Carmakers and the firms that build their body lines need a six-axis spot-welding robot arm, delivered with its gun. It joins steel body panels on three shifts, among weld spatter, dripping water and forklift traffic. Several body types share a line, so the arm must exchange guns by itself. Lines are bought by tender: bids are compared on rated figures, price and how quickly a shift fitter can renew worn parts.

The arm stands on a concrete floor. Its own foot must sit at the height of the line's other arms. The cell supplies 400 V three-phase, water at 4 bar and air at 6 bar; the control cabinet is bought separately.

The maker has machining, sheet-metal, welding, painting and assembly shops. It buys from foundries, forges, moulders, extruders, spring and gear makers, textile cutters and drive suppliers.

| Need | Target or limit |
|---|---|
| Yearly volume | 1,500 |
| Payload, gun included | 165 kg |
| Reach to wrist centre | 2,655 mm |
| Speed, axes 1 to 6 | 110, 110, 110, 150, 150, 220°/s |
| Static tool moment, axes 4, 5, 6 | 900, 900, 450 N m |
| Turn at the foot | ±180°, to serve both sides |
| Wrist bend; wrist rolls, supply lines fitted | ±110°; ±300° |
| Repeatability | ±0.3 mm |
| Electrode force | 4,500 N |
| Throat depth; free gap, gun open | 260 mm; 110 mm |
| Height of the arm's foot | 280 mm above floor |
| Floor space for the mounting | within Ø1,600 mm |
| Mass with gun and mounting | 2,000 kg at most |
| Tool face | ISO 9409-1-125-6-M10 |
| Safety | ISO 10218-1; a control failure must not carry axes 1 to 3 past a hard limit |
| Works cost | €40,000 |

**Design reasoning**

**Reach and the loads it brings**

The shoulder stands 312 mm ahead of the turning axis. The lower arm is 1,075 mm long. The forearm is 1,280 mm with a 225 mm offset, so 1,300 mm from elbow to wrist centre. At 76° of forward lean this gives 312 + 1,075 × sin 76° + 1,300 = 2,655 mm.

There the payload alone loads the shoulder (J2) with 165 × 9.81 × 2.34 = 3.8 kN m. I estimate another 6 kN m from the arm's own links. About J1 the static tilting moment comes to some 11.5 kN m. I double that for an emergency stop and order J1's bearings for 25 kN m.

**Balancing the shoulder**

Nearly 10 kN m of standing load is too much for a 6 kN m reducer. A counterweight 600 mm behind the shoulder would need about 1,090 kg to give back 6.4 kN m, which breaks the mass limit. A gas balancer is lighter but needs its charge watched.

I choose three nested steel springs in a swinging barrel, pulling on a pin 240 mm behind J2. They give 89 N/mm together. At full lean they are compressed 304 mm, so 27 kN acts on a 237 mm lever and returns 6.4 kN m. The worst place is nearer 30° of lean, where they return only 2.0 kN m. I estimate 5 to 6 kN m left for the drive there, depending on how far the tool stands out.

**Keeping motors out of the wrist**

Motors at the wrist would be simple, but two of them add 21 kg at the end of the arm and thicken its neck. I put all three wrist motors beside the elbow and drive through three concentric tubes in the forearm. The neck is then 120 mm wide. The price is three bevel pairs, bought lapped and set by shims, and a coupling between the axes that the controller must cancel.

The forearm is an aluminium casting, Ø138 outside and Ø106 inside. With payload, about 80 kg of wrist and the tool moment, its tube sees (245 × 9.81 × 0.93 + 900) N m / 168,000 mm³ = 19 MPa. Iron would be stiffer, but weigh 2.7 times as much far out on the arm.

**Six drives from two motors**

J1 to J3 share a 30 N m motor, J4 to J6 a 12 N m one. All reducers are bought cycloidal units whose own bearings carry the joint; J5 has a support bearing on its far side as well.

- J1: 30 × 173 × 0.85 × 0.98 = 4.3 kN m rated.
- J2: 30 × 217 × 0.85 = 5.5 kN m.
- J3: the reducer limits it to 4.9 kN m. I estimate 4.5 kN m of standing load, too close to pass on an estimate; the parts' weights must settle it.
- J4, J5, J6: the reducers limit them to 1,200, 1,225 and 600 N m.

Peaks are 2.5 times these. If J1 reaches full speed in 0.7 s with the tool far out, an estimated 3,300 kg m² × 2.74 rad/s² = 9.0 kN m is needed, against a peak of 10.8.

The cost aim decides the spur gears: hobbed and case-hardened, but not ground. J1's mesh then has 0.30 mm of play. At the wrist that becomes 0.30 / 175.5 / 37 × 2,655 = 0.12 mm, because the reducer follows the mesh.

**A full turn that still has an end**

A fixed block cannot allow ±180°, since block and lug take up part of the circle. J1 therefore ends on a pawl that the turret's lug swings to either side, about 2° beyond the range. It is 25.4 × 50.8 S355 bar and bends in an overrun. J2 and J3 meet rubber bumpers; J2's rear one stands on an aluminium tube that folds. Pawl and tube are cheap parts to renew after an overrun, but the turret must be lifted off to reach the pawl. Its stronger successor must be reachable from outside.

**Taking water and current past the joints**

Cables and hoses rise through a 121 mm bore in J1, with long loops in the base sharing the twist. They cannot continue inside the forearm: the outer shaft leaves 24 mm round it, and the welding bundle is about 52 mm thick. So they run outside.

Each wrist axis gets its own stretch. J4 winds conduit on the forearm while a retractor pays out, J5 folds a bow, and the tool changer has a swivel for J6. The changer also exchanges guns, and stays locked without air. The two halves of the dress plug together at the elbow, so the upper half, a wear part, comes off alone.

**The gun's fixed arm**

At 4,500 N and 322 mm the moment is 1.45 kN m. The weakest section is the dowel hole in the root, about 14,600 mm³, which sees 99 MPa plus 2 of direct pull. At the drive's peak force it sees 132.

Plain copper must be soft to take the R130 bend (28.6 / 130 = 22% strain) and then yields near 70 MPa. CuCr1Zr is bent soft and aged afterwards, and yields at about 250. Fits are machined after ageing. A 100 kVA transformer sits close beside the arm's root to keep the current path short.

**Castings for the arm, plate for the rest**

At 1,500 a year, patterns pay. Turret, lower arm, elbow housing and wrist body are cored ductile-iron castings with draft and 3 mm of stock on machined faces. Most brackets and covers are laser-cut sheet, which needs no tooling.

The riser is a rolled drum on a Ø1,416 floor flange, closed by a deck that is faced after welding. Its sixteen M20 anchors each see at most 2 × 25 kN m / (16 × 0.655 m) = 4.8 kN from tilting.

**Building and servicing it**

1. Anchor the riser. Bolt down the base with J1's reducer in it, then lower the turret on.
2. Add the J2 drive, lower arm and balancer, then the elbow with J3.
3. Slide in the shafts, then fit forearm, J4 and wrist from the elbow outwards.
4. Lay the cables. They are connected to the base's panel while it stands outside, and it can come out again the same way.
5. Fit the changer, the upper half of the dress and the gun.

Fork pockets on the turret let a truck lift the arm.

**Check against the brief**

- Volume: the processes suit 1,500 a year.
- Payload: not shown. Gun and changer weigh about 130 kg. J1, J2 and J3 pass their rated torque when accelerating, and J2 can do so standing still with the tool far out. With a 0.7 s ramp I estimate that all three stay under peak. Continuous duty must be worked out over a weld cycle, then tested; if J2 stays above 5.5 kN m, it needs stronger springs or a larger motor.
- Reach: met, 2,655 mm.
- Speeds: met at the motors. The tightest is J5 moving with J4, at exactly the motor's 4,000 rpm. That leaves no margin, so it is to be tested under load.
- Tool moments: met by the drives, with 1,200, 1,225 and 600 N m. The slim support bearing at J5 is a doubt, so its life is to be worked out and tested.
- Turn at the foot: met, ±180°.
- Wrist: ±125° and ±360° by the joints. With lines fitted, to be tested: the changer comes near the conduit with J4 fully wound and J5 fully up.
- Repeatability: to be tested.
- Electrode force: met by the cylinder, and the arm keeps a margin of 1.9 on yield at peak force. Fatigue at the arm's dowel hole and the dowels' pressure in its copper holder must be calculated before release.
- Throat and gap: met, 293 mm to the arm's face and 126 mm to the cover.
- Foot height and floor space: met, 280 mm and Ø1,416.
- Mass: met, about 1,800 kg estimated.
- Tool face: met, six M10 on Ø125.
- Hard limits and ISO 10218-1: not met at J1; J2 and J3 are not shown. I estimate 5 kJ for the pawl and 3.9 kJ for the tube. After a control failure J1's motor can run up to 4,000 rpm, which is 4,000 × 6 / 173 = 139°/s at the joint. With the tool far out that brings 3,300 kg m² × (2.42 rad/s)² / 2 = 9.7 kJ, and the drive may still be pushing. Before release, J1's stop must be made strong enough for both and tested from that speed. J2 and J3 can strike at 4,000 × 6 / 217 = 111°/s; that blow, with weight and drive behind it, must be checked for tube, bumpers and castings.
- Cost: not costed, so open; parts and hours must be priced. Two motor sizes, unground gears and untooled sheet parts serve it.
- Renewing worn parts: a fitter's times are still to be measured.
- Surroundings: not shown. Cooling flow at 4 bar and sealing against water and spatter need working out, and the buyer must say who guards against trucks.

Other points stay open. Cables in J1 and at the ends of travel bend more tightly than is good for them, so their loops must be widened. With the arm leaning back, the retractor can meet the balancer before J3's upper end. The controller must bar that pose, but cannot after a failure, so the retractor must also be moved clear. The lower arm, turret and balancer barrel have heavy places that feed through thin walls; the foundry should see them before patterns are made. The model still has these tight loops, the retractor in the balancer's way and these heavy places, and it still has the J1 stop that is too weak.

design.py (build123d, millimetres) builds the pieces and their assembly, and ends with product, the parts list, where each made piece names the folder of its shop programs. Its other words: bodies: what moves as one, the first standing still; joins: how the copies of a body hold; joints: a tree, each at 0 in the pose drawn; stops: copies that meet at the end of a range; loops: pins that close a linkage; couples: gears, screws, belts and cables; followers: pushed along until they touch; springs: their two ends; order: each copy with the way it comes from, and how far; show: about six seconds of the product at work; stands: false if it is held, hung or bolted down; mounted: what a wall, door or bench holds; pushed: stays until it is moved on; yearly: how many are made in a year; spec: the ratings, loads, sizes and flows of such a product; drives: what moves each axis; tools: tool points with their payload; harnesses: wires and cables with their ends, holds and runs, cut to length; tolerances: datums, sizes and fits that matter, by piece. Part 1 of 7:

FILE: design.py
"""Six-axis spot-welding robot of 165 kg payload and 2,655 mm reach, on its riser, with balancer, dress pack and servo C-gun."""

import math
from dataclasses import dataclass, replace
from functools import cache

from build123d import *


# ---------------------------------------------------------------- axes

RISER_H = 280
J2_OUT, J2_UP = 312, 670
ARM_LENGTH = 1075
ELBOW_OFFSET, FOREARM_LENGTH = 225, 1280
WRIST_LENGTH = 215

POSE = {"J1": -5, "J2": -47.5, "J3": -51.5, "J4": 0, "J5": -86, "J6": 4}
RANGE = {"J1": (-180, 180), "J2": (-60, 76), "J3": (-70, 155), "J4": (-360, 360), "J5": (-125, 125), "J6": (-360, 360)}  # J3 against the lower arm: 361 degrees in all with J2
OVERRUN = 2  # the controller ends every range; J1, J2 and J3 meet hard stops about this far beyond
SPEED = {"J1": 110, "J2": 110, "J3": 110, "J4": 150, "J5": 150, "J6": 220}

TURRET = Pos(0, 0, RISER_H)
BASE = TURRET * Rot(0, 0, -POSE["J1"])
SHOULDER = Pos(J2_OUT, 0, J2_UP)
ARM = TURRET * SHOULDER * Rot(0, POSE["J2"], 0)  # z along the lower arm, x to its front
ELBOW = Pos(0, 0, ARM_LENGTH)
FORE = ARM * ELBOW * Rot(0, -POSE["J3"], 0)  # x along the forearm
WRIST = FORE * Pos(FOREARM_LENGTH, 0, ELBOW_OFFSET)
TILT = WRIST * Rot(0, -POSE["J5"] - 90, 0)  # the flange lies toward -z
NOSE = TILT * Pos(0, 0, -WRIST_LENGTH)  # at the flange, but not turning with it
TOOL = NOSE * Rot(0, 0, POSE["J6"])

# ---------------------------------------------------------------- shop standards

DRAFT, STOCK, LEAD_IN = 1.5, 3, 0.5
PRESS, SNUG, UNDERSIZE = 0.02, 0.012, 0.015  # on a diameter: oversize of large and of small seats, and undersize of the hubs that are shrunk onto them
SLIP, SPIGOT_PLAY = 0.04, 0.1  # clearance of pins and pilots, and of spigots over 100 mm
PITCH = {4: 0.7, 5: 0.8, 6: 1, 8: 1.25, 10: 1.5, 12: 1.75, 14: 2, 16: 2, 20: 2.5, 24: 3, 30: 2}
CLEARANCE = {4: 4.5, 5: 5.5, 6: 6.6, 8: 9, 10: 11, 12: 13.5, 14: 15.5, 16: 17.5, 20: 24}
HEAD = {4: (7, 3), 5: (8.5, 4), 6: (10, 5), 8: (13, 6), 10: (16, 8), 12: (18, 10), 14: (21, 12), 16: (24, 14), 20: (30, 17)}  # ISO 4762: head, key
KEY = {17: (5, 3, 2.3), 24: (8, 4, 3.3), 30: (6, 2.5, 1.8), 35: (10, 5, 3.3), 47: (6, 2.5, 1.8)}  # DIN 6885 by shaft, low form on tubes: width, depth in shaft, depth in hub
WAYS = {"+Z": (0, 0, 0), "-Z": (180, 0, 0), "+X": (0, 90, 0), "-X": (0, -90, 0), "+Y": (-90, 0, 0), "-Y": (90, 0, 0)}
STANDING = (Align.CENTER, Align.CENTER, Align.MIN)


def facing(way, x=0, y=0, z=0):
    """A place whose z looks that way."""
    return Pos(x, y, z) * Rot(*WAYS[way])


def polar(radius, angle):
    return radius * math.cos(math.radians(angle)), radius * math.sin(math.radians(angle))


def spaced(count, start=0):
    return [start + k * 360 / count for k in range(count)]


def spots(place, points):
    return [place * Pos(*point) for point in points]


def ring(place, radius, angles):
    return spots(place, [polar(radius, angle) for angle in angles])


def raised(places, by):
    return [place * Pos(0, 0, by) for place in places]


def round_y(angle, radius, y):
    """A place on a circle about y, that far up from x; its z looks on along the circle."""
    return Rot(0, -angle, 0) * Pos(radius, y, 0)


def flipped(place):
    return place * Rot(180, 0, 0)


# ---------------------------------------------------------------- features


def corners(points):
    """A face through (x, y) corners; a third number rounds that corner."""
    with BuildSketch(mode=Mode.PRIVATE) as sketch:
        with BuildLine():
            Polyline([point[:2] for point in points], close=True)
        make_face()
        for x, y, radius in (point for point in points if len(point) == 3):
            fillet(sketch.vertices().sort_by_distance((x, y, 0))[0], radius)
    return sketch.face()


def oblong(x0, x1, y0, y1, radius):
    return corners([(x0, y0, radius), (x1, y0, radius), (x1, y1, radius), (x0, y1, radius)])


def hexagon(flats):
    return corners([polar(flats / math.sqrt(3), angle) for angle in spaced(6, 30)])


def belt(circles):
    """The face inside a belt that runs anticlockwise round (x, y, radius); a negative radius is a hollow bend."""
    straights = []
    for (x0, y0, r0), (x1, y1, r1) in zip(circles, circles[1:] + circles[:1]):
        normal = math.atan2(y1 - y0, x1 - x0) - math.acos((r0 - r1) / math.hypot(x1 - x0, y1 - y0))
        out = Vector(math.cos(normal), math.sin(normal))
        straights.append((Vector(x0, y0) + out * r0, Vector(x1, y1) + out * r1))
    with BuildSketch(mode=Mode.PRIVATE) as sketch:
        with BuildLine():
            for (start, end), (onward, _) in zip(straights, straights[1:] + straights[:1]):
                Line(start, end)
                TangentArc(end, onward, tangent=end - start)
        make_face()
    return sketch.face()


def prism(place, face, high, mode=Mode.ADD):
    """Extrudes a face from a place."""
    with BuildPart(mode=Mode.PRIVATE) as body:
        extrude(face, high, dir=(0, 0, 1))
    add(place * body.part, mode=mode)


def boss(place, face, high, edge=0, mode=Mode.ADD, draft=DRAFT):
    """Extrudes a face from a place with a casting's draft, and rounds its far edge."""
    with BuildPart(mode=Mode.PRIVATE) as body:
        extrude(face if face.normal_at().Z > 0 else -face, high, taper=draft)
        if edge:
            fillet(body.faces().sort_by(Axis.Z)[-1].edges(), edge)
    add(place * body.part, mode=mode)


def blend(sections):
    """Lofts smoothly through faces."""
    with BuildPart(mode=Mode.PRIVATE) as body:
        loft(sections)
    add(body.part)


def revolved(profile):
    with BuildPart(mode=Mode.PRIVATE) as body:
        revolve(Plane.XZ * corners(profile), Axis.Z)
    return body.solid()


def spin(profile, places=(Pos(),), mode=Mode.ADD):
    """Revolves (radius, z) corners about the z of each place."""
    body = revolved(profile)
    add([place * body for place in places], mode=mode)


def barrel(d, z0, z1, places=(Pos(),), bore=0, mode=Mode.ADD):
    spin([(bore / 2, z0), (d / 2, z0), (d / 2, z1), (bore / 2, z1)], places, mode)


def knob(places, d, high, edge=2):
    """Round cast bosses."""
    spin([(0, 0), (d / 2 + high * math.tan(math.radians(DRAFT)), 0), (d / 2, high, edge), (0, high)], places)


def block(x0, x1, y0, y1, z0, z1, edge=0, place=Pos(), mode=Mode.ADD):
    with BuildPart(mode=Mode.PRIVATE) as body:
        with Locations((x0, y0, z0)):
            Box(x1 - x0, y1 - y0, z1 - z0, align=Align.MIN)
        if edge:
            fillet(body.edges(), edge)
    add(place * body.part, mode=mode)


@dataclass(frozen=True, eq=False)
class Feature:
    places: list

    def on(self, frame):
        """The same feature as a piece at that frame has it."""
        return replace(self, places=[frame.inverse() * place for place in self.places])


@dataclass(frozen=True, eq=False)
class Seat(Feature):
    """A round machined floor with all above it cleared; a bore that fits has a lead-in, a taper has d at its mouth, and a spigot may stay in the middle."""

    d: float
    high: float = STOCK + 1
    fit: bool = False
    spigot: float = 0
    lead: float = 1
    taper: float = 0

    def room(self):
        r, inner = self.d / 2, self.spigot / 2
        mouth = [(r, self.high - self.lead), (r + self.lead, self.high)] if self.fit and self.lead else [(r, self.high)]
        return revolved([(inner, 0), (r - self.taper * self.high / 2, 0), *mouth, (inner, self.high)])


@dataclass(frozen=True, eq=False)
class Pad(Feature):
    """A milled flat or keyseat with round corners."""

    length: float
    width: float
    high: float = STOCK + 1
    corner: float = 10

    def room(self):
        with BuildPart(mode=Mode.PRIVATE) as body:
            with BuildSketch():
                if 2 * self.corner < self.width:
                    RectangleRounded(self.length, self.width, self.corner)
                else:
                    SlotOverall(self.length, self.width)
            extrude(amount=self.high)
        return body.solid()


@dataclass(frozen=True, eq=False)
class Nose(Feature):
    """A taper that is milled on the end of a bar, half a cone toward +y and two flat flanks: d at the tip, and how its radius grows behind it."""

    d: float
    slope: float
    long: float

    def room(self):
        r, root = self.d / 2, self.d / 2 + self.slope * self.long
        with BuildPart(mode=Mode.PRIVATE) as body:
            revolve(Plane.XZ * corners([(r - 5 * self.slope, 5), (root, -self.long), (2 * root, -self.long), (2 * root, 5)]), Axis.Z, 180)
            extrude(body.faces().filter_by(Plane.XZ), 2 * root, dir=(0, -1, 0))
        return body.solid()


@dataclass(frozen=True, eq=False)
class Drilling(Feature):
    """Holes that end in the drill's point, tapped to the depth of thread."""

    d: float
    depth: float
    thread: float = 0
    reamed: bool = False

    @property
    def drill(self):
        return round(self.d - PITCH[self.d] + 0.01, 1) if self.thread else self.d

    def room(self):
        r = self.drill / 2
        tapped = [(self.d / 2, -self.thread), (r, -self.thread)] if self.thread else []
        return revolved([(0, 0), (self.d / 2, 0), *tapped, (r, -self.depth), (0, -self.depth - 0.6 * r)])


@dataclass(frozen=True, eq=False)
class Screws(Feature):
    """Cap screws of class 12.9, set with thread locker; placed under their heads, they pass through grip into a thread."""

    size: int
    length: float
    grip: float

    def clear(self):
        return Drilling(self.places, CLEARANCE[self.size], self.grip + 1)

    def sunk(self, high):
        return Seat(self.places, math.ceil(HEAD[self.size][0]) + 2, high)

    def tapped(self, through=0):
        return tappings(raised(self.places, -self.grip), self.size, through or self.length - self.grip)

    def threads(self):
        """The flat-ended threads of a bought unit."""
        return Seat(raised(self.places, -self.length - 3), self.size, self.length - self.grip + 3)


def tappings(places, size, engaged):
    return Drilling(places, size, engaged + 4.5 * PITCH[size], engaged + 2.5 * PITCH[size])


def machine(features):
    """Cuts the features out of the piece in hand."""
    rooms = [(feature.places, feature.room()) for feature in features]
    add([place * room for places, room in rooms for place in places], mode=Mode.SUBTRACT)


@dataclass(frozen=True)
class Turned:
    """Steps (diameter, up to z) from start, outside and inside; every outer corner has a lead-in."""

    start: float
    outside: tuple
    inside: tuple = ()
    lead: float = LEAD_IN

    @property
    def end(self):
        return self.outside[-1][1]

    def contour(self, inner=False):
        steps, way = (self.inside, -1) if inner else (self.outside, 1)
        points, z0 = [], self.start
        for k, (d, z1) in enumerate(steps):
            r = d / 2
            first, last = (not 0 <= n < len(steps) or way * (d - steps[n][0]) > 4 * self.lead for n in (k - 1, k + 1))
            points += [(r - way * self.lead, z0), (r, z0 + self.lead)] if first else [(r, z0)]
            points += [(r, z1 - self.lead), (r - way * self.lead, z1)] if last else [(r, z1)]
            z0 = z1
        return points or [(0, self.start), (0, self.end)]

    def revolve(self):
        spin(self.contour() + self.contour(True)[::-1])


@dataclass(frozen=True)
class Strip:
    """Sheet bent along a path of (x, z) corners, with its metal to the left of the path, from y0 to y1."""

    thick: float
    path: tuple
    y0: float
    y1: float

    @property
    def radius(self):
        return math.ceil(1.3 * self.thick)

    def legs(self):
        points = [Vector(*point) for point in self.path]
        return [(a, b, (b - a).normalized()) for a, b in zip(points, points[1:])]

    def fold(self):
        legs = self.legs()
        left = lambda along: Vector(-along.Y, along.X) * self.thick
        near, far = [tuple(legs[0][0])[:2]], [tuple(legs[0][0] + left(legs[0][2]))[:2]]
        for (_, corner, before), (_, _, after) in zip(legs, legs[1:]):
            mitre = corner + (left(before) + left(after)) / (1 + before.dot(after))
            inner_left = before.cross(after).Z > 0
            near.append((corner.X, corner.Y, self.radius + self.thick * inner_left))
            far.append((mitre.X, mitre.Y, self.radius + self.thick * (not inner_left)))
        near.append(tuple(legs[-1][1])[:2])
        far.append(tuple(legs[-1][1] + left(legs[-1][2]))[:2])
        prism(facing("-Y", y=self.y1), corners(near + far[::-1]), self.y1 - self.y0)


def keyway(shaft, z0, z1):
    """Cuts a hub's keyway toward +x."""
    width, _, deep = KEY[shaft]
    block(0, shaft / 2 + deep, -width / 2, width / 2, z0, z1, mode=Mode.SUBTRACT)


def keyseat(shaft, z, length):
    width, deep, _ = KEY[shaft]
    return Pad([facing("+X", shaft / 2 - deep, 0, z)], length, width, deep + 1, width / 2)


@cache
def make_key(shaft, length):
    width, in_shaft, in_hub = KEY[shaft]
    with BuildPart() as key:
        with BuildSketch():
            SlotOverall(length, width)
        extrude(amount=in_shaft + in_hub - 0.3)
    return key.part


def fitted_key(shaft, z, length):
    add(keyseat(shaft, z, length).places[0] * make_key(shaft, length))


@dataclass(frozen=True)
class Gear:
    """A hobbed spur gear of 20 degrees, with a tooth gap on +x and teeth from z0 to z1."""

    module: float
    teeth: int
    z0: float
    z1: float
    blank: Turned
    shaft: int = 0

    @property
    def backlash(self):
        """Its half of the mesh's 0.1 module, which allows for the play of fixed centres and for hardening."""
        return round(0.05 * self.module, 2)


def gear(module, teeth, z0, z1, bore, hub=None, keyed=True, shrunk=True, bearing=None, counterbore=None):
    """hub: its diameter and its two ends; bearing: a seat before the bore, and where it ends; counterbore: its diameter, and where it begins."""
    tip = module * (teeth + 2)
    d, start, end = hub or (tip, z0, z1)
    wide, floor = counterbore or (0, end)
    outside = [(d, z0)] * (start < z0) + [(tip, z1)] + [(d, end)] * (end > z1)
    inside = [bearing] * bool(bearing) + [(bore - UNDERSIZE * (keyed and shrunk), floor)] + [(wide, end)] * (end > floor)
    return Gear(module, teeth, z0, z1, Turned(start, tuple(outside), tuple(inside)), bore * keyed)


def toothed(wheel):
    """Adds a gear: blank, involute gaps with root fillets, and keyway."""
    m, pressure = wheel.module, math.radians(20)
    pitch = m * wheel.teeth / 2
    base, root = pitch * math.cos(pressure), pitch - 1.25 * m
    involute = lambda angle: math.tan(angle) - angle
    half_gap = lambda r: math.degrees((math.pi * m / 2 + wheel.backlash) / (2 * pitch) - involute(pressure) + involute(math.acos(min(base / r, 1))))
    flank = [polar(r, half_gap(r)) for r in (root + 0.45 * m, pitch + 0.1 * m, pitch + 1.1 * m)]
    toe = polar(root, math.degrees((0.065 * m + wheel.backlash / 2) / pitch))
    with BuildSketch(Plane.XY.offset(wheel.z0), mode=Mode.PRIVATE) as gap:
        with BuildLine():
            Line((root, 0), toe)
            TangentArc(toe, flank[0], tangent=(0.1, 1))
            ThreePointArc(*flank)
            Line(flank[2], (flank[2][0], 0))
            mirror(about=Plane.XZ)
        make_face()
    with BuildPart(mode=Mode.PRIVATE) as cutter:
        extrude(gap.sketch, wheel.z1 - wheel.z0, dir=(0, 0, 1))
    wheel.blank.revolve()
    add([Rot(0, 0, angle) * cutter.solid() for angle in spaced(wheel.teeth)], mode=Mode.SUBTRACT)
    if wheel.shaft:
        keyway(wheel.shaft, wheel.blank.start, wheel.blank.end)


# ---------------------------------------------------------------- standard parts


@cache
def make_screw(size, length):
    head, key = HEAD[size]
    with BuildPart() as screw:
        spin([(0, -length), (size / 2 - 0.6, -length), (size / 2, 0.6 - length), (size / 2, 0), (head / 2, 0), (head / 2, 0.9 * size), (0.44 * head, size), (0, size)])
        with BuildSketch(Plane.XY.offset(size)):
            RegularPolygon(key / 2, 6, major_radius=False)
        extrude(amount=-0.55 * size, mode=Mode.SUBTRACT)
    return screw.part


@cache
def make_set_screw(size, length):
    with BuildPart() as screw:
        Turned(0, ((size - 2.5, 1.5), (size, length))).revolve()
        with BuildSketch(Plane.XY.offset(length)):
            RegularPolygon(size / 4, 6, major_radius=False)
        extrude(amount=-size / 2, mode=Mode.SUBTRACT)
    return screw.part


THICK_WASHER, SPRING_WASHER = {8: (8.4, 21, 4), 10: (10.5, 25, 4)}, {8: (8.4, 18, 2), 10: (10.5, 23, 2.5)}  # DIN 7349; DIN 6796, pressed flat
BUSH_FLANGE, BUSH_FLANGE_D = 3, {8: 23.5, 10: 33.5}


@cache
def make_insulating_bush(size, length):
    with BuildPart() as bush:
        barrel(size + 2.8, -BUSH_FLANGE - length, 0, bore=size + 0.2)
        barrel(BUSH_FLANGE_D[size], -BUSH_FLANGE, 0, bore=size + 0.2)
    return bush.part


def bushed(screws, sunk):
    """Counterbores and holes for screws in insulating bushes."""
    floors = raised(screws.places, -BUSH_FLANGE)
    return [Seat(floors, BUSH_FLANGE_D[screws.size] + 0.5, sunk + BUSH_FLANGE), Drilling(floors, screws.size + 3, screws.grip - BUSH_FLANGE - 2)]


@cache
def make_nut(size, flats, high):
    with BuildPart() as nut:
        with BuildSketch():
            RegularPolygon(flats / 2, 6, major_radius=False)
        extrude(amount=high)
        spin([(size / 2, 0), (0.48 * flats, 0), (0.6 * flats, 0.13 * high), (0.6 * flats, 0.87 * high), (0.48 * flats, high), (size / 2, high)], mode=Mode.INTERSECT)
    return nut.part


@cache
def make_ring(bore, d, wide):
    """A washer, a shim, a bush, or a coil spring as fitted."""
    with BuildPart() as plain:
        barrel(d, 0, wide, bore=bore)
    return plain.part


@cache
def make_pin(d, length):
    with BuildPart() as pin:
        Turned(0, ((d, length),), lead=1).revolve()
    return pin.part


def make_diamond_pin(d, length):
    """Its upper half has play, and bears on two narrow lands only, toward y."""
    with BuildPart() as pin:
        prism(Pos(), corners([(-0.4 * d, 0), (0, -0.64 * d), (0.4 * d, 0), (0, 0.64 * d)]), length)
        add(make_pin(d - 2 * SLIP, length), mode=Mode.INTERSECT)
        Turned(0, ((d + SNUG, length / 2),)).revolve()
    return pin.part


@cache
def make_race(bearing, outer):
    """One ring of a bearing (bore, outside, width, and the inner ring's width where it is greater); the balls are drawn as a band on the inner ring."""
    bore, d, wide = bearing[:3]
    split, play, proud = bore + 0.32 * (d - bore), 0.05 * outer, (bearing[-1] - wide) / 2 * (not outer)
    with BuildPart() as race:
        Turned(-proud, ((d if outer else split, wide + proud),), ((bore + 0.6 * (d - bore) * outer, wide + proud),), 0.3).revolve()
        barrel(bore + 0.75 * (d - bore) + play, wide / 4 - play, 3 * wide / 4 + play, bore=split - 1, mode=Mode.SUBTRACT if outer else Mode.ADD)
    return race.part


@cache
def make_lip_seal(shaft, d, wide):
    with BuildPart() as seal:
        r, out = shaft / 2, d / 2
        spin([(r, 0), (r + 1.5, 0), (r + 2.5, wide - 1.5), (out - 1.5, wide - 1.5), (out - 1.5, 0), (out, 0), (out, wide), (r + 1, wide), (r, 1.5)])
    return seal.part


@cache
def make_o_ring(bore, cord):
    with BuildPart() as seal:
        Torus((bore + cord) / 2, cord / 2)
    return seal.part


CORD, GROOVE_DEEP, GROOVE_WIDE = 2.5, 2, 3.4  # O-rings are squeezed by a fifth


def o_ring_groove(spigot, z):
    barrel(spigot + 1, z - GROOVE_WIDE / 2, z + GROOVE_WIDE / 2, bore=spigot - 2 * GROOVE_DEEP, mode=Mode.SUBTRACT)


def grooved(spigot, z, end):
    """The steps of a turned spigot with an O-ring's groove at z."""
    return (spigot - SPIGOT_PLAY, z - GROOVE_WIDE / 2), (spigot - 2 * GROOVE_DEEP, z + GROOVE_WIDE / 2), (spigot - SPIGOT_PLAY, end)


PLUG_D, PLUG_LENGTH = 10, 10


@cache
def make_grease_plug(collar=3):
    with BuildPart() as plug:
        Turned(-PLUG_LENGTH, ((PLUG_D, 0),) + ((15, collar),) * bool(collar)).revolve()
        with BuildSketch(Plane.XY.offset(collar)):
            RegularPolygon(2.5, 6, major_radius=False)
        extrude(amount=-5, mode=Mode.SUBTRACT)
    return plug.part


def plug_hole(places, depth):
    return Drilling(places, PLUG_D, depth, PLUG_LENGTH + 4)


def grease_port(places, depth, sunk=4):
    return [Seat(places, 18, sunk), plug_hole(places, depth)]


# ---------------------------------------------------------------- servo motors; z = 0 is the flange, the shaft points to +z


@dataclass(frozen=True)
class Motor:
    kilowatts: float
    torque: float
    square: float
    flange: float
    stack: float
    brake: float
    encoder: float
    spigot: float
    bolt_circle: float
    screw: tuple
    shaft: tuple
    kg: tuple  # stator, rotor, brake, encoder
    angled: bool

    @property
    def name(self):
        return f"AC servo motor 400 V {self.kilowatts} kW {self.torque} N m 4,000 rpm with 24 V spring brake and absolute encoder, {self.square} flange"

    def screws(self, place):
        return Screws(ring(flipped(place) * Pos(0, 0, self.flange), self.bolt_circle / 2, spaced(4, 45)), *self.screw, self.flange)

    def socket(self, signal):
        """The mouth of the power and brake socket, or of the encoder socket."""
        if self.angled:
            return Pos(self.square / 2 + 17, 22 if signal else -22, 18 - self.stack)
        return facing("+X", self.square / 2 + 18, 0, -self.stack + (13 if signal else 44))


MAIN_MOTOR = Motor(4.5, 30, 174, 22, 190, 55, 45, 114.3, 200, (12, 35), (35, 79), (14, 6.5, 4, 0.5), False)
WRIST_MOTOR = Motor(2.5, 12, 130, 16, 150, 45, 35, 110, 145, (8, 25), (24, 55), (5.8, 2.6, 1.7, 0.4), True)
MOTOR_SPIGOT, SHAFT_PLAY, CENTRE_THREAD = 8, 0.02, {35: (12, 28), 24: (8, 19)}  # tapped centre holes to DIN 332-D, by shaft
POWER_SOCKET, SIGNAL_SOCKET, SENSOR_SOCKET = 26, 20, 14  # M23, M17 and M12 circular sockets
LARGE_WASHER = {8: (9, 28, 3), 12: (13.5, 44, 4)}  # ISO 7094


def motor_pinion(motor, module, teeth, z0, z1, hub):
    """Keyed on the motor's shaft, and drawn against its shoulder by a screw in the shaft's end."""
    d, length = motor.shaft
    floor = length + 2
    return gear(module, teeth, z0, z1, d, (hub, MOTOR_SPIGOT + 1, max(z1, floor)), shrunk=False, counterbore=(LARGE_WASHER[CENTRE_THREAD[d][0]][1] + 4, floor))


def pinion_screw(motor):
    size, deep = CENTRE_THREAD[motor.shaft[0]]
    grip = 2 + LARGE_WASHER[size][2]
    return Screws([Pos(0, 0, motor.shaft[1] + grip)], size, round(deep, -1), grip)


def octagon(flats, corner):
    a, b = flats / 2, flats / 2 - corner
    return corners([(a, -b), (a, b), (b, a), (-b, a), (-a, b), (-a, -b), (-b, -a), (b, -a)])


@cache
def make_stator(motor):
    half, journal = motor.square / 2, motor.shaft[0] + 5
    with BuildPart() as stator:
        prism(Pos(0, 0, -motor.flange), oblong(-half, half, -half, half, 12), motor.flange)
        prism(Pos(0, 0, -motor.stack), octagon(motor.square, 0.32 * motor.square), motor.stack - motor.flange)
        Turned(-1, ((motor.spigot - SPIGOT_PLAY, MOTOR_SPIGOT),)).revolve()
        o_ring_groove(motor.spigot, MOTOR_SPIGOT / 2)
        barrel(motor.square / 2 + 1, 15 - motor.stack, -motor.flange - 5, mode=Mode.SUBTRACT)
        barrel(journal + 0.06, -motor.stack, MOTOR_SPIGOT, mode=Mode.SUBTRACT)
        barrel(CLEARANCE[motor.screw[0]], -motor.flange, 0, motor.screws(Pos()).places, mode=Mode.SUBTRACT)
        for signal, d in enumerate((POWER_SOCKET, SIGNAL_SOCKET)):
            barrel(d, -18, 0, [motor.socket(signal)])
            if motor.angled:
                block(-18, 0, -9, 9, -17, -3, place=motor.socket(signal))
    return stator.part


@cache
def make_rotor(motor):
    d, length = motor.shaft
    with BuildPart() as rotor:
        Turned(-motor.stack - motor.brake - 15, ((12, -motor.stack - motor.brake + 5), (d + 5, 15.1 - motor.stack), (motor.square / 2, -motor.flange - 5.1), (d + 5, MOTOR_SPIGOT + 1), (d - SHAFT_PLAY, length))).revolve()
        barrel(CENTRE_THREAD[d][0], length - CENTRE_THREAD[d][1], length, mode=Mode.SUBTRACT)
        fitted_key(d, (length + MOTOR_SPIGOT) / 2, length - 15)
    return rotor.part


@cache
def make_brake(motor):
    with BuildPart() as brake:
        prism(Pos(0, 0, -motor.stack - motor.brake), octagon(motor.square - 4, 0.31 * motor.square), motor.brake)
        barrel(motor.shaft[0] + 6, -motor.stack - motor.brake, -motor.stack, mode=Mode.SUBTRACT)
    return brake.part


@cache
def make_encoder(motor):
    back = -motor.stack - motor.brake
    with BuildPart() as encoder:
        spin([(7, back), (46, back), (43, back - motor.encoder, 8), (0, back - motor.encoder), (0, back - 18), (7, back - 18)])
    return encoder.part


# ---------------------------------------------------------------- two-stage cycloidal reducers; z = 0 is the case's seat, the carrier's face lies toward +z


@dataclass(frozen=True)
class Reducer:
    kind: str
    ratio: float
    rated: float
    kg: tuple  # case, carrier, disc
    spigot: tuple  # diameter, length
    flange: tuple
    body: float
    carrier: float
    face: float
    sun: float
    bore: float
    case_bolts: tuple  # radius, angles, size
    carrier_bolts: tuple  # radius, angles, size, depth
    pilot: float = 0
    face_seal: float = 0  # bore of the O-ring in the carrier's face
    grease: float = 0  # radius of the three holes by which grease passes through carrier and discs
    behind: float = 0  # how far the planets stand out behind the case

    @property
    def name(self):
        return f"{self.kind}, made to order, {self.ratio}:1, {self.rated:,} N m"

    @property
    def race(self):
        return min(self.body, self.spigot[0]) - 12

    @property
    def levels(self):
        """Where planets, rear plate, the two discs and the front plate begin."""
        back, front = -self.spigot[1] - self.behind, self.face - self.carrier_bolts[3] - 3
        return [round(back + (front - back) * share) for share in (0, 0.22, 0.48, 0.74, 1)]

    @property
    def orbit(self):
        return (self.carrier + self.sun) / 4

    @property
    def crank(self):
        return round((self.carrier - self.sun) / 8)

    @property
    def grease_ways(self):
        return ring(Pos(), self.grease, spaced(3, 30))

    def sun_steps(self, beyond):
        """The sun gear, its journals and the collar that keeps it in the carrier."""
        levels, journal = self.levels, self.bore - 0.06
        return (self.sun, levels[1]), (journal, levels[2] + 0.1), (self.bore + 3, levels[4] - 0.1), (journal, levels[4] + beyond)

    def case_ring(self, place):
        return ring(place, *self.case_bolts[:2])

    def carrier_screws(self, place, grip, length):
        radius, angles, size, _ = self.carrier_bolts
        return Screws(ring(place * Pos(0, 0, self.face + grip), radius, angles), size, length, grip)


THREE_TENS = tuple(group + 11.25 * (k - 4.5) for group in spaced(3) for k in range(10))
J1_CASE_ANGLES = tuple(-angle for angle in (37.5, 112.5, 127.5, 142.5, *(187.5 + 15 * k for k in range(11))))
J1_GEAR = Reducer("hollow cycloidal reducer on taper roller bearings for a tilting moment of 25,000 N m", 37, 4900, (26, 36, 8.5), (440, 13), (500, 53), 500, 384, 57, 170, 172, (234, J1_CASE_ANGLES, 16), (170, tuple(spaced(12, 15)), 16, 25), 190, 305, 144, 12)
J2_GEAR = Reducer("cycloidal reducer", 217, 6000, (20, 30, 8), (360, 30), (440, 28), 360, 316, 127, 52, 54, (205, tuple(spaced(24)), 12), (118, THREE_TENS, 14, 28), 150)
J3_GEAR = Reducer("cycloidal reducer", 217, 4900, (13, 20, 4.5), (300, 30), (366, 22), 300, 260, 95, 52, 54, (168, tuple(spaced(24, 7.5)), 10), (113, THREE_TENS, 14, 23), 150)
J4_GEAR = Reducer("hollow cycloidal reducer", 61, 1200, (10, 6, 2), (186, 10), (230, 28), 224, 158, 97, 62, 64, (102, tuple(spaced(12, 15)), 8), (70, tuple(spaced(16, 11.25)), 10, 19), 100, 112, 39.5)
J5_GEAR = Reducer("cycloidal reducer with input shaft", 79, 1225, (4.2, 6.4, 1.4), (196, 12), (236, 18), 196, 166, 59, 40, 42, (108, tuple(spaced(12, 15)), 8), (62, tuple(group + 20 * k for group in spaced(3, 30) for k in (-1, 0, 1)), 10, 21), 70, 80, 29)
J6_GEAR = Reducer("cycloidal reducer with input shaft", 51, 600, (2, 2.3, 0.5), (148, 14), (184, 14), 148, 120, 35, 26, 28, (83, tuple(group + 20 * k for group in spaced(4, 45) for k in (-1, 0, 1)), 8), (50, tuple(spaced(12, 15)), 8, 14), 50)
PILOT_HIGH, GREASE_WAY, DOWEL = 4, 6, (10, 24)
J1_DOWEL_AT = Pos(J1_GEAR.carrier_bolts[0], 0, J1_GEAR.face)
J6_OUTLET = facing("+X", J6_GEAR.flange[0] / 2, 0, J6_GEAR.flange[1] / 2)


def dowel_holes(places, depth=14):
    return Drilling(places, DOWEL[0], depth, reamed=True)


@cache
def make_reducer_case(unit):
    (spigot, back), (flange, thick), size = unit.spigot, unit.flange, unit.case_bolts[2]
    top, levels = unit.face - 4, unit.levels
    outside = ((spigot - SPIGOT_PLAY, 0), (flange, thick)) + ((unit.body, top),) * (top > thick)
    with BuildPart() as case:
        Turned(-back, outside, ((unit.race, levels[2]), (unit.carrier + 8, levels[4]), (unit.race, top)), 1).revolve()
        o_ring_groove(spigot, -back / 2)
        barrel(size if unit is J1_GEAR else CLEARANCE[size], 0, top if unit is J4_GEAR else thick, unit.case_ring(Pos()), mode=Mode.SUBTRACT)
        if unit is J4_GEAR:
            barrel(HEAD[size][0] + 1, top - size - 1, top, unit.case_ring(Pos()), mode=Mode.SUBTRACT)
            block(unit.body / 2 - 3, unit.body / 2 + 1, -17, 17, 56, 76, place=Rot(0, 0, 30))  # the pad for the zero mark
        if unit is J6_GEAR:
            machine([plug_hole([J6_OUTLET], 30)])
    return case.part


@cache
def make_reducer_carrier(unit):
    radius, angles, size, depth = unit.carrier_bolts
    levels = unit.levels
    with BuildPart() as carrier:
        barrel(unit.carrier, levels[1], levels[2], bore=unit.bore)
        barrel(2 * unit.crank, levels[2], levels[4], ring(Pos(), unit.orbit, spaced(3, 60)))
        Turned(levels[4], ((unit.carrier, unit.face),) + ((unit.pilot - (SPIGOT_PLAY if unit.pilot > 100 else SLIP), unit.face + PILOT_HIGH),) * bool(unit.pilot)).revolve()
        barrel(unit.bore, levels[4], unit.face + PILOT_HIGH if "hollow" in unit.kind else levels[4] + 5, mode=Mode.SUBTRACT)
        if unit.face_seal:
            barrel(unit.face_seal + 2 * GROOVE_WIDE, unit.face - GROOVE_DEEP, unit.face, bore=unit.face_seal, mode=Mode.SUBTRACT)
        barrel(unit.crank, levels[1], levels[2], ring(Pos(), unit.orbit, spaced(3)), mode=Mode.SUBTRACT)
        barrel(size, unit.face - depth, unit.face, ring(Pos(), radius, angles), mode=Mode.SUBTRACT)
        if unit.grease:
            barrel(GREASE_WAY, levels[1], unit.face + PILOT_HIGH, unit.grease_ways, mode=Mode.SUBTRACT)
        if unit is J1_GEAR:
            machine([dowel_holes([J1_DOWEL_AT])])
    return carrier.part


@cache
def make_reducer_crank(unit):
    """A crankshaft with its planet gear."""
    levels = unit.levels
    with BuildPart() as crank:
        Turned(levels[0] + 1, (((unit.carrier - unit.sun) / 2 - 1, levels[1] - 1), (unit.crank, levels[4]))).revolve()
    return crank.part


@cache
def make_reducer_disc(unit):
    levels = unit.levels
    thick = min(levels[3] - levels[2], levels[4] - levels[3]) - 0.5
    with BuildPart() as disc:
        barrel(unit.carrier + 7, 0, thick, bore=unit.bore + 4)
        barrel(unit.crank, 0, thick, ring(Pos(), unit.orbit, spaced(3)), mode=Mode.SUBTRACT)
        barrel(2 * unit.crank + 4, 0, thick, ring(Pos(), unit.orbit, spaced(3, 60)), mode=Mode.SUBTRACT)
        if unit.grease:
            barrel(GREASE_WAY, 0, thick, unit.grease_ways, mode=Mode.SUBTRACT)
    return disc.part


def input_screw(unit):
    top = unit.levels[1] - 1
    grip = top + MOTOR_BACK[unit] - MAIN_MOTOR.shaft[1]
    return Screws([Pos(0, 0, top)], 12, grip + 18, grip)


@cache
def make_input_gear(unit):
    """The sun gear of J2 or J3, keyed on the motor's shaft and drawn against its shoulder by a screw."""
    start, (d, length) = -MOTOR_BACK[unit], MAIN_MOTOR.shaft
    with BuildPart() as sun:
        Turned(start + MOTOR_SPIGOT + 1, ((unit.sun, unit.levels[1] - 1),)).revolve()
        barrel(d, start, start + length + 1, mode=Mode.SUBTRACT)
        keyway(d, start, start + length + 1)
        machine([input_screw(unit).clear()])
    return sun.part


def make_j1_input():
    with BuildPart() as sun:
        Turned(J1_SEAT - CENTRE_GEAR_Z - 6, ((CENTRE_GEAR.blank.inside[0][0] - SLIP, J1_SEAT - CENTRE_GEAR_Z), (J1_GEAR.sun + 20, J1_GEAR.levels[0] - 1), *J1_GEAR.sun_steps(8)), ((PIPE_D + 4, J1_GEAR.levels[4] + 8),)).revolve()
        machine([CENTRE_GEAR_SCREWS.threads().on(J1_AT)])
    return sun.part


def make_j4_input():
    """The sun gear slides onto the J4 shaft's key, so that the reducer goes on and comes off by hand."""
    seat, deep = J4_SHAFT.keys[1][0], J4_SHAFT.profile.end - J4_X + 1
    with BuildPart() as sun:
        Turned(-J4_GEAR.spigot[1], J4_GEAR.sun_steps(10), ((seat, deep), (38, J4_GEAR.levels[4] + 10))).revolve()
        keyway(seat, -J4_GEAR.spigot[1], deep)
    return sun.part


@cache
def make_input_shaft(unit, mitre, seat):
    """The sun gear of J5 or J6, with a stub for its bevel gear; seat is the reducer's distance from the bevel's apex."""
    with BuildPart() as sun:
        Turned(mitre.key_from - 2 - seat, ((mitre.bore + PRESS, mitre.shoulder - seat), *unit.sun_steps(4))).revolve()
        machine([keyseat(mitre.bore, mitre.key_at - seat, mitre.key)])
    return sun.part


# ---------------------------------------------------------------- lapped mitre gears, bored to order, apex at the origin


@dataclass(frozen=True)
class Mitre:
    module: float
    teeth: int
    face: float
    bore: int
    hub: float
    back: float
    key: float
    recess: float = 0  # a bearing's seat in the toothed end

    @property
    def shoulder(self):
        """Where the shaft backs the gear, through the shim that sets the depth of mesh."""
        return self.back + SHIM

    @property
    def key_at(self):
        return self.back - 2 - self.key / 2

    @property
    def key_from(self):
        return self.key_at - self.key / 2


SHIM, SHIM_D, MITRE_BACKLASH = 0.5, {17: 24, 30: 42}, 0.04  # DIN 988 by bore; each gear's share of the backlash
BEARING_6003, BEARING_6006, BEARING_6010, BEARING_6304, BEARING_6306, BEARING_6813 = (17, 35, 10), (30, 55, 13), (50, 80, 16), (20, 52, 15), (30, 72, 19), (65, 85, 10)
LARGE_MITRE = Mitre(2.5, 26, 11, 30, 46, 66, 16, BEARING_6003[1] - SNUG)
SMALL_MITRE = Mitre(2.5, 18, 10, 17, 28, 34, 12)
RECESS_FLOOR = SMALL_MITRE.shoulder + BEARING_6003[2]


@cache
def make_mitre(mitre):
    m, pressure, slant = mitre.module, math.radians(20), math.sqrt(0.5)
    cone = m * mitre.teeth / 2 / slant
    toe = 1 - mitre.face / cone
    involute = lambda angle: math.tan(angle) - angle
    half_tooth = lambda r: (math.pi * m / 2 - MITRE_BACKLASH) / (2 * cone) + involute(pressure) - involute(math.acos(min(cone * math.cos(pressure) / r, 1)))
    flank = [(r * math.cos(half_tooth(r)) - cone, r * math.sin(half_tooth(r))) for r in (cone + m * up for up in (-1.6, -0.7, 0, 0.5, 0.95))]
    section = flank + [(up, -across) for up, across in flank[::-1]]
    root, inner = ((cone - 1.25 * m) * slant, (cone + 1.25 * m) * slant), (mitre.bore - UNDERSIZE) / 2
    with BuildPart(mode=Mode.PRIVATE) as tooth:
        loft([Face(Wire.make_polygon([Vector((cone + up) * slant, across, (cone - up) * slant) * size for up, across in section])) for size in (toe + 0.01, 0.99)], ruled=True)
    toe_cone = lambda r: (r, sum(root) * toe - r)
    nose = [(inner, RECESS_FLOOR), (mitre.recess / 2, RECESS_FLOOR), toe_cone(mitre.recess / 2)] if mitre.recess else [(inner, (root[1] + 2) * toe), toe_cone((root[0] - 2) * toe)]
    with BuildPart() as wheel:
        spin([*nose, toe_cone(root[0] * toe), root, (root[0] - 3, root[1] + 3), (mitre.hub / 2, root[1] + 3), (mitre.hub / 2, mitre.back), (inner, mitre.back)])
        add([Rot(0, 0, angle) * tooth.solid() for angle in spaced(mitre.teeth, 90 / mitre.teeth)])
        keyway(mitre.bore, 0, mitre.back)
    return wheel.part


# ---------------------------------------------------------------- cable clamps: a rubber block under a steel strap; the cable runs along y

STRAP_T, BRACKET_T, BLOCK_LIP, STRAP_PLAY = 3.04, 6.35, 2.5, 0.5


@dataclass(frozen=True)
class Clamp:
    wide: float
    high: float
    long: float
    bore: float
    squeeze: float = 0.5

    @property
    def strap(self):
        side, foot = self.wide / 2, self.wide / 2 + 27
        return Strip(STRAP_T, ((-foot, 0), (-side, 0), (-side, self.high), (side, self.high), (side, 0), (foot, 0)), -self.long / 2, self.long / 2)

    def screws(self, place):
        return Screws(spots(place, [(way * (self.wide / 2 + 18), 0, STRAP_T) for way in (-1, 1)]), 6, 10, STRAP_T)


DRESS_CLAMP, ROBOT_CLAMP = Clamp(84, 78, 46, 51), Clamp(58, 50, 46, 38)  # each bore is a little under its bundle
DRESS_GUIDE = replace(DRESS_CLAMP, bore=66, squeeze=0)  # the bundle slides and twists in it


@cache
def make_strap(clamp):
    with BuildPart() as strap:
        clamp.strap.fold()
        machine([clamp.screws(Pos()).clear()])
    return strap.part


@cache
def make_cable_block(clamp):
    with BuildPart() as rubber:
        r, seat, end = clamp.bore / 2, clamp.long / 2 + STRAP_PLAY, clamp.long / 2 + BLOCK_LIP
        prism(facing("-Y", y=seat), oblong(-clamp.wide / 2, clamp.wide / 2, 0, clamp.high + clamp.squeeze, 6), 2 * seat)
        for y in (end, -seat):
            prism(facing("-Y", y=y), oblong(-clamp.wide / 2, clamp.wide / 2, 0, clamp.high + STRAP_T, 6), end - seat)
        spin([(0, -end), (r + 2, -end), (r, 4 - end), (r, end - 4), (r + 2, end), (0, end)], [facing("-Y", z=clamp.high / 2)], Mode.SUBTRACT)
    return rubber.part


# ---------------------------------------------------------------- heavy-duty connectors of size 24B; z = 0 is the panel's face

INLET_CUTOUT, GLAND_TOP = (17.5, 56), 136  # half sizes


def bulkhead_screws(places):
    return Screws([spot for place in places for spot in spots(place, [(x, y, 6) for x in (-16, 16) for y in (-65, 65)])], 4, 10, 6)


def locking_lever(place, reach):
    """One cheek of a lever on a housing's side, with its pivot at the origin and its hook toward +y."""
    prism(place, belt([(0, 0, 7), (reach / 2, reach, 5), (-reach / 3, reach, 6)]), 2)
    barrel(7, 0, 4, spots(place, [(0, 0), (-reach / 3, reach)]))


def bulkhead_housing():
    prism(Pos(), oblong(-21.5, 21.5, -70, 70, 4), 6)
    prism(Pos(0, 0, -PANEL_T), oblong(-17, 17, -55, 55, 3), PANEL_T)
    prism(Pos(0, 0, 6), oblong(-21.5, 21.5, -60, 60, 5), 24)
    for side in (-1, 1):
        for y in (-44, 44):
            locking_lever(Location(Plane((side * 21.5, y, 18), (0, side, 0), (side, 0, 0))), 22)
    machine([bulkhead_screws([Pos()]).clear()])


def hood():
    boss(Pos(0, 0, 30), oblong(-21, 21, -60.5, 60.5, 8), 72, 4, draft=1)
    for y0, y1 in ((-52, -6), (6, 52)):
        block(-22, 22, y0, y1, 48, 66, 1)  # grips
    block(-21, 21, -14, 14, 76, 92, 0.5)
    spin([(0, 100), (20, 100), (20, 114), (18, 114), (18, 120), (20, 120), (20, GLAND_TOP, 2), (0, GLAND_TOP)])
    prism(Pos(0, 0, 122), hexagon(41), 9)


@cache
def make_connector(*halves):
    with BuildPart() as connector:
        for half in halves:
            half()
    return connector.part


# ---------------------------------------------------------------- riser

FLOOR_FLANGE_D, FLOOR_FLANGE_BORE, FLOOR_FLANGE_T = 1416, 980, 25.4
DRUM_D, DRUM_T = 1132, 9.53
DECK_T, DECK_PLATE = 30, 31.75  # faced after welding
DECK_D = DRUM_D - 2 * DRUM_T
RIB_W, RIB_T, RIB_COUNT = 60, 12.7, 8
ANCHOR_R, ANCHOR_ANGLES, ANCHOR_SLIT = 655, spaced(16, 18.5), 3  # the torch runs in to each hole from the rim
ANCHORS = ring(Pos(0, 0, FLOOR_FLANGE_T), ANCHOR_R, ANCHOR_ANGLES)
ANCHOR_HOLES, ANCHOR_HIGH = Drilling(ANCHORS, CLEARANCE[20], FLOOR_FLANGE_T + 1), 66

FOOT_X, FOOT_Y, FOOT_H = 336, 285, 32
BASE_BOLTS = Screws([Pos(sx * x, sy * y, FOOT_H + 1) for sx in (-1, 1) for sy in (-1, 1) for x, y in ((230, 258), (268, 222))], 20, 60, FOOT_H + 1)
LOCATING_PIN = (20, 70)
DATUMS = [Pos(298, STOCK - FOOT_Y), *(Pos(FOOT_X - STOCK, y) * Rot(0, 0, 90) for y in (-238, 238))]  # milled flats on the base's edge
LOCATING_PINS = Drilling([place * Pos(0, -LOCATING_PIN[0] / 2) for place in DATUMS], LOCATING_PIN[0], DECK_T + 2, reamed=True)

GAUGE = Strip(4.76, ((-65, 0), (0, 0), (0, 88), (115, 88)), -28, 28)  # the fork in which the electrodes' position is checked
GAUGE_AT = Pos(480, -272) * Rot(0, 0, -25)
GAUGE_SCREWS = Screws(spots(GAUGE_AT, [(-42, y, GAUGE.thick) for y in (-14, 14)]), 8, 20, GAUGE.thick)


def make_floor_flange():
    with BuildPart() as flange:
        with BuildSketch():
            Circle(FLOOR_FLANGE_D / 2)
            Circle(FLOOR_FLANGE_BORE / 2, mode=Mode.SUBTRACT)
            with PolarLocations(ANCHOR_R, len(ANCHOR_ANGLES), ANCHOR_ANGLES[0]):
                Rectangle(FLOOR_FLANGE_D / 2, ANCHOR_SLIT, align=(Align.MIN, Align.CENTER), mode=Mode.SUBTRACT)
        extrude(amount=FLOOR_FLANGE_T)
        machine([ANCHOR_HOLES])
    return flange.part


def make_riser_drum():
    with BuildPart() as drum:
        barrel(DRUM_D, 0, RISER_H - FLOOR_FLANGE_T, bore=DECK_D)
    return drum.part


def make_riser_rib():
    with BuildPart() as rib:
        Box(RIB_W, RISER_H - FLOOR_FLANGE_T - DECK_T, RIB_T, align=(Align.MAX, Align.MIN, Align.CENTER))
    return rib.part


RISER_DECK_WORK = [BASE_BOLTS.tapped(DECK_T), LOCATING_PINS, GAUGE_SCREWS.tapped()]


def make_riser_deck():
    with BuildPart() as deck:
        barrel(DECK_D, -DECK_T, 0)
        machine(RISER_DECK_WORK)
    return deck.part


def make_gauge_fork():
    with BuildPart() as fork:
        GAUGE.fold()
        with BuildSketch(Plane.XY.offset(80)):
            SlotCenterPoint((115, 0), (70, 0), 26)
        extrude(amount=20, mode=Mode.SUBTRACT)
        machine([GAUGE_SCREWS.clear().on(GAUGE_AT)])
    return fork.part


# ---------------------------------------------------------------- base and J1

BASE_TOP, BASE_CEILING, BASE_SIDE_X, BASE_SIDE_H = 205, 174, 182, 158
BOX_X, BOX_FRONT, BOX_Y, BOX_H = -425, -354, 235, 200
J1_SEAT = BASE_TOP + J1_GEAR.face
J1_AT = facing("-Z", z=J1_SEAT)
J1_OUTPUT_AT, J1_PILOT_FLOOR = J1_AT * Rot(0, 0, -30), BASE_TOP - PILOT_HIGH - 1
J1_CARRIER_SCREWS = J1_GEAR.carrier_screws(J1_OUTPUT_AT, BASE_TOP - BASE_CEILING - 2, 50)
J1_OUTLET_ANGLE, J1_OUTLET_R, J1_OUTLET_Z = 120, 246, 188  # the grease that goes in on the turret leaves here, under the reducer
J1_OUTLET = Rot(0, 0, J1_OUTLET_ANGLE) * facing("+X", J1_OUTLET_R, 0, J1_OUTLET_Z)

PIPE_D, PIPE_BORE, PIPE_TOP, PIPE_GROOVE, GUARD_SEAT = 130, 121, 358, 191, (124, 10)
PIPE = Turned(BASE_CEILING, (*grooved(PIPE_D, PIPE_GROOVE, J1_PILOT_FLOOR), (164, J1_PILOT_FLOOR + 8), (PIPE_D, PIPE_TOP)), ((GUARD_SEAT[0], BASE_CEILING + GUARD_SEAT[1]), (PIPE_BORE, PIPE_TOP - GUARD_SEAT[1]), (GUARD_SEAT[0], PIPE_TOP)), 1)
PIPE_SCREWS = Screws(ring(Pos(0, 0, J1_PILOT_FLOOR + 8), 74, spaced(4, 45)), 6, 20, 8)

PANEL_T, GASKET_T, GASKET_SHEET = 3.04, 2, 2.5  # the gasket is squeezed by a fifth
GASKET_AT = Location(Plane((BOX_X, 0, BOX_H / 2), (0, -1, 0), (-1, 0, 0)))  # x toward the cable side, y up

PANEL_AT = GASKET_AT * Pos(0, 0, GASKET_T)
PANEL_FACE = PANEL_AT * Pos(0, 0, PANEL_T)
PANEL_SIZE, PANEL_WINDOW = (224, 94), (198, 70)  # half sizes
PANEL_SCREWS = Screws(spots(PANEL_FACE, [(x, y) for x in (-210, -70, 70, 210) for y in (-83, 83)]), 6, 16, PANEL_T + GASKET_T)
INLETS = spots(PANEL_FACE, [(x, -2) for x in (116, 0, -116)])  # turret motors, welding dress, arm motors
INLET_SCREWS = bulkhead_screws(INLETS)
UNIONS, WATER_THREAD, UNION_ENDS = spots(PANEL_FACE, [(54, -18), (-54, -18), (-54, 28)]), 20, (-22, 28)  # water in, water out, air
UNION_BRACKET_AT = PANEL_FACE * Pos(140, 83)  # it stands on two of the panel's screws, with two spare unions for the cell's hoses
UNION_BRACKET = [(-80, -9, 4), (80, -9, 4), (80, 11, 4), (28, 24, 10), (28, 102, 6), (-28, 102, 6), (-28, 24, 10), (-80, 11, 4)]
UNION_BRACKET_SCREWS = Screws(spots(UNION_BRACKET_AT, [(x, 0, PANEL_T) for x in (-70, 70)]), 6, 16, 2 * PANEL_T + GASKET_T)
SPARE_UNIONS = spots(UNION_BRACKET_AT, [(0, y, PANEL_T) for y in (37, 83)])
PURGE_AT = facing("-Y", -275, -166.5, 62)  # a capped elbow for air that keeps the dust out of the base
BATTERY_AT, BATTERY_GLAND = PANEL_FACE * Pos(-176, 0), 18
BATTERY_SCREWS = Screws([flipped(place) for place in spots(BATTERY_AT, [(0, y, -PANEL_T) for y in (-55, 55)])], 4, 12, PANEL_T)
# The harnesses are connected and tied to a shelf on the panel while it stands outside the base; J1's slack loops let it come out that far
TIE_X, TIE_SHELF_TOP, TIE_SHELF_T, TIE_FINGERS = -230, 41, 4.76, (-110, 0, 110)
EARTH_AT, EARTH_WASHER = Pos(-305, 200, FOOT_H - 1), (8.4, 16, 1.6)  # bare seat for the cell's earth lead
EARTH_SCREW = Screws(raised([EARTH_AT], 2 * EARTH_WASHER[2]), 8, 16, 2 * EARTH_WASHER[2])

# J1's stop is a pawl that the turret's lug swings onto a land at either end of its slot, so that the sweep is a little over a full turn.
# It bears the drive's 40 kN without harm. In an overrun it bends over the land at 110 to 170 kN, takes up 5 kJ, and is then renewed
PAWL_X, PAWL_Z, PAWL_BOSS_TOP, PAWL_SLOT, PAWL_SWING = 269, 45, 198, 32, 21
PAWL_T, PAWL_W, PAWL_ENDS, PAWL_LAND = 25.4, 50.8, (-25, 180), (75, 108)  # ends and land along the pawl, from its pin
PAWL_AT, PAWL_BUFFER = Pos(PAWL_X, 0, PAWL_Z), (5, 146, 178)  # the sleeve's wall on the flanks, and its ends
PAWL_PIN, PAWL_PIN_AT = (16, 100), facing("+X", 331, 0, PAWL_Z)
PAWL_EYE = Drilling([facing("+X", PAWL_T / 2)], PAWL_PIN[0] + 0.5, PAWL_T + 1)

STOP_SEATS = [Pos(0, way * 263, 199) for way in (-1, 1)]
BRACKET_HOLES = tappings([Pos(sx * 140, sy * 242, BASE_SIDE_H) for sx in (-1, 1) for sy in (-1, 1)], 8, 14)
JACKING_HOLES = tappings([Pos(sx * x, sy * 260, FOOT_H) for sx in (-1, 1) for sy in (-1, 1) for x in (280, 312)], 12, FOOT_H + STOCK)
BASE_WORK = [
    Pad([facing("-Z", -45)], 860, 660, corner=42),
    J1_CARRIER_SCREWS.sunk(4),
    J1_CARRIER_SCREWS.clear(),
    Seat([Pos(0, 0, BASE_TOP)], 450),
    Seat([Pos(0, 0, J1_PILOT_FLOOR)], J1_GEAR.pilot, PILOT_HIGH + 1, fit=True),
    Seat([Pos(0, 0, BASE_CEILING - 1)], PIPE_D, J1_PILOT_FLOOR - BASE_CEILING + 1, fit=True),
    dowel_holes([flipped(J1_OUTPUT_AT * J1_DOWEL_AT)]),
    Drilling(ring(Pos(0, 0, BASE_TOP), J1_GEAR.grease, [J1_OUTLET_ANGLE]), CLEARANCE[6], BASE_TOP - J1_OUTLET_Z + 1),
    plug_hole([J1_OUTLET], J1_OUTLET_R - J1_GEAR.grease + 4),
    Seat(raised(BASE_BOLTS.places, -3), 40),
    BASE_BOLTS.clear(),
    PIPE_SCREWS.tapped(),
    Seat([EARTH_AT], 20),
    EARTH_SCREW.tapped(),
    BRACKET_HOLES,
    JACKING_HOLES,
    tappings([facing(way, x, sy * y, z) for way, sy in (("-Y", -1), ("+Y", 1)) for x, y, heights in ((160, FOOT_Y + 2, (70, 130)), (-384, BOX_Y + 3, (60, 118))) for z in heights], 10, 12),
    PANEL_SCREWS.tapped(),
    tappings([Pos(x, sy * 215, BOX_H) for sy in (-1, 1) for x in (-404, -378)], 8, 12),
    tappings([PURGE_AT], PLUG_D, 16),
    Pad(STOP_SEATS, 100, 44),
    tappings([spot for place in STOP_SEATS for spot in spots(place, [(-26, 0), (26, 0)])], 12, 20),
    *(Pad([flipped(place * Pos(0, -12, FOOT_H + 1))], 44, 24, FOOT_H + 2) for place in DATUMS),
    Drilling(raised([PAWL_PIN_AT], 1), PAWL_PIN[0], PAWL_PIN[1] + 12, reamed=True),
]


@cache
def base_room():
    with BuildPart() as room:
        spin([(0, -STOCK - 1), (246, -STOCK - 1), (242, 158, 20), (216, BASE_CEILING, 12), (0, BASE_CEILING)])
        boss(Pos(0, 0, -STOCK - 1), oblong(BOX_FRONT - 30, -100, -154, 154, 20), 141, 12)
        prism(GASKET_AT * Pos(0, 0, -57), oblong(-PANEL_WINDOW[0], PANEL_WINDOW[0], -PANEL_WINDOW[1], PANEL_WINDOW[1], 12), 58)
        boss(Pos(0, 0, -STOCK - 1), corners([(140, -192, 20), (318, -110, 20), (318, 110, 20), (140, 192, 20)]), 140, 12)
        boss(Pos(0, 0, -STOCK - 1), oblong(-167, 167, -266, 266, 20), 148, 12)
        boss(facing("-Z", PAWL_X, 0, 180), oblong(-46, 60, -102, 102, 16), 190, mode=Mode.SUBTRACT)
    return room.part


def pawl_slot():
    """It opens out above the lands, where the pawl bends."""
    low, high = (tuple(Vector(PAWL_W / 2, along).rotate(Axis.Z, -PAWL_SWING))[:2] for along in PAWL_LAND)
    side = [(38, -37, 6), low, (*high, 8), (90, 106), (90, PAWL_BOSS_TOP - PAWL_Z + 1)]
    with BuildPart(mode=Mode.PRIVATE) as slot:
        prism(PAWL_AT * Location(Plane.YZ.offset(-PAWL_SLOT / 2)), corners(side + [(-y, *rest) for y, *rest in side[::-1]]), PAWL_SLOT)
    return slot.part


@cache
def base_casting():
    sole = Pos(0, 0, -STOCK)
    with BuildPart() as casting:
        boss(sole, oblong(-FOOT_X, FOOT_X, -FOOT_Y, FOOT_Y, 26), FOOT_H + STOCK, 4)
        boss(sole, oblong(-BASE_SIDE_X, BASE_SIDE_X, -FOOT_Y - 1, FOOT_Y + 1, 10), BASE_SIDE_H + STOCK, 6)
        boss(sole, corners([(150, -205, 12), (FOOT_X - 4, -120, 12), (FOOT_X - 4, 120, 12), (150, 205, 12)]), 150 + STOCK, 6)
        boss(sole, oblong(BOX_FRONT - 20, -150, -168, 168, 12), 150 + STOCK, 6)
        spin([(0, -STOCK), (262, -STOCK), (258, 172, 26), (224, 194, 10), (220, BASE_TOP + STOCK), (0, BASE_TOP + STOCK)])
        boss(sole, oblong(BOX_X - 20, BOX_FRONT, -BOX_Y, BOX_Y, 10), BOX_H + STOCK, 6)
        block(BOX_X - 30, BOX_X, -300, 300, -10, 250, mode=Mode.SUBTRACT)
        boss(Pos(0, 0, 140), corners([(222, -66, 8), (296, -66, 8), (328, -50, 8), (328, 50, 8), (296, 66, 8), (222, 66, 8)]), PAWL_BOSS_TOP - 140, 5)
        for place in raised(STOP_SEATS, -51):
            boss(place, oblong(-44, 44, -17, 17, 6), 51 + STOCK, 2)  # for the optional stops that shorten the sweep
        for way in (-1, 1):
            boss(sole * Pos(160, way * (FOOT_Y - 8)), oblong(-19, 19, -12, 12, 5), 149, 0.8)
            boss(sole * Pos(-384, way * (BOX_Y - 8)), oblong(-19, 19, -12, 12, 5), 140, 0.8)
        boss(Rot(0, 0, J1_OUTLET_ANGLE) * Pos(0, 0, BASE_CEILING), oblong(210, J1_OUTLET_R, -14, 14, 4), 26, 2)
        add([base_room(), pawl_slot()], mode=Mode.SUBTRACT)
    return casting.part


def make_base():
    with BuildPart() as base:
        add(base_casting())
        machine(BASE_WORK)
    return base.part


def make_panel_gasket():
    with BuildPart() as gasket:
        with BuildSketch():
            RectangleRounded(2 * PANEL_SIZE[0], 2 * PANEL_SIZE[1], 8)
            RectangleRounded(2 * PANEL_WINDOW[0], 2 * PANEL_WINDOW[1], 12, mode=Mode.SUBTRACT)
        extrude(amount=GASKET_SHEET)
        machine([PANEL_SCREWS.clear().on(GASKET_AT)])
    return gasket.part


PANEL_WORK = [INLET_SCREWS.tapped(PANEL_T).on(PANEL_AT)]
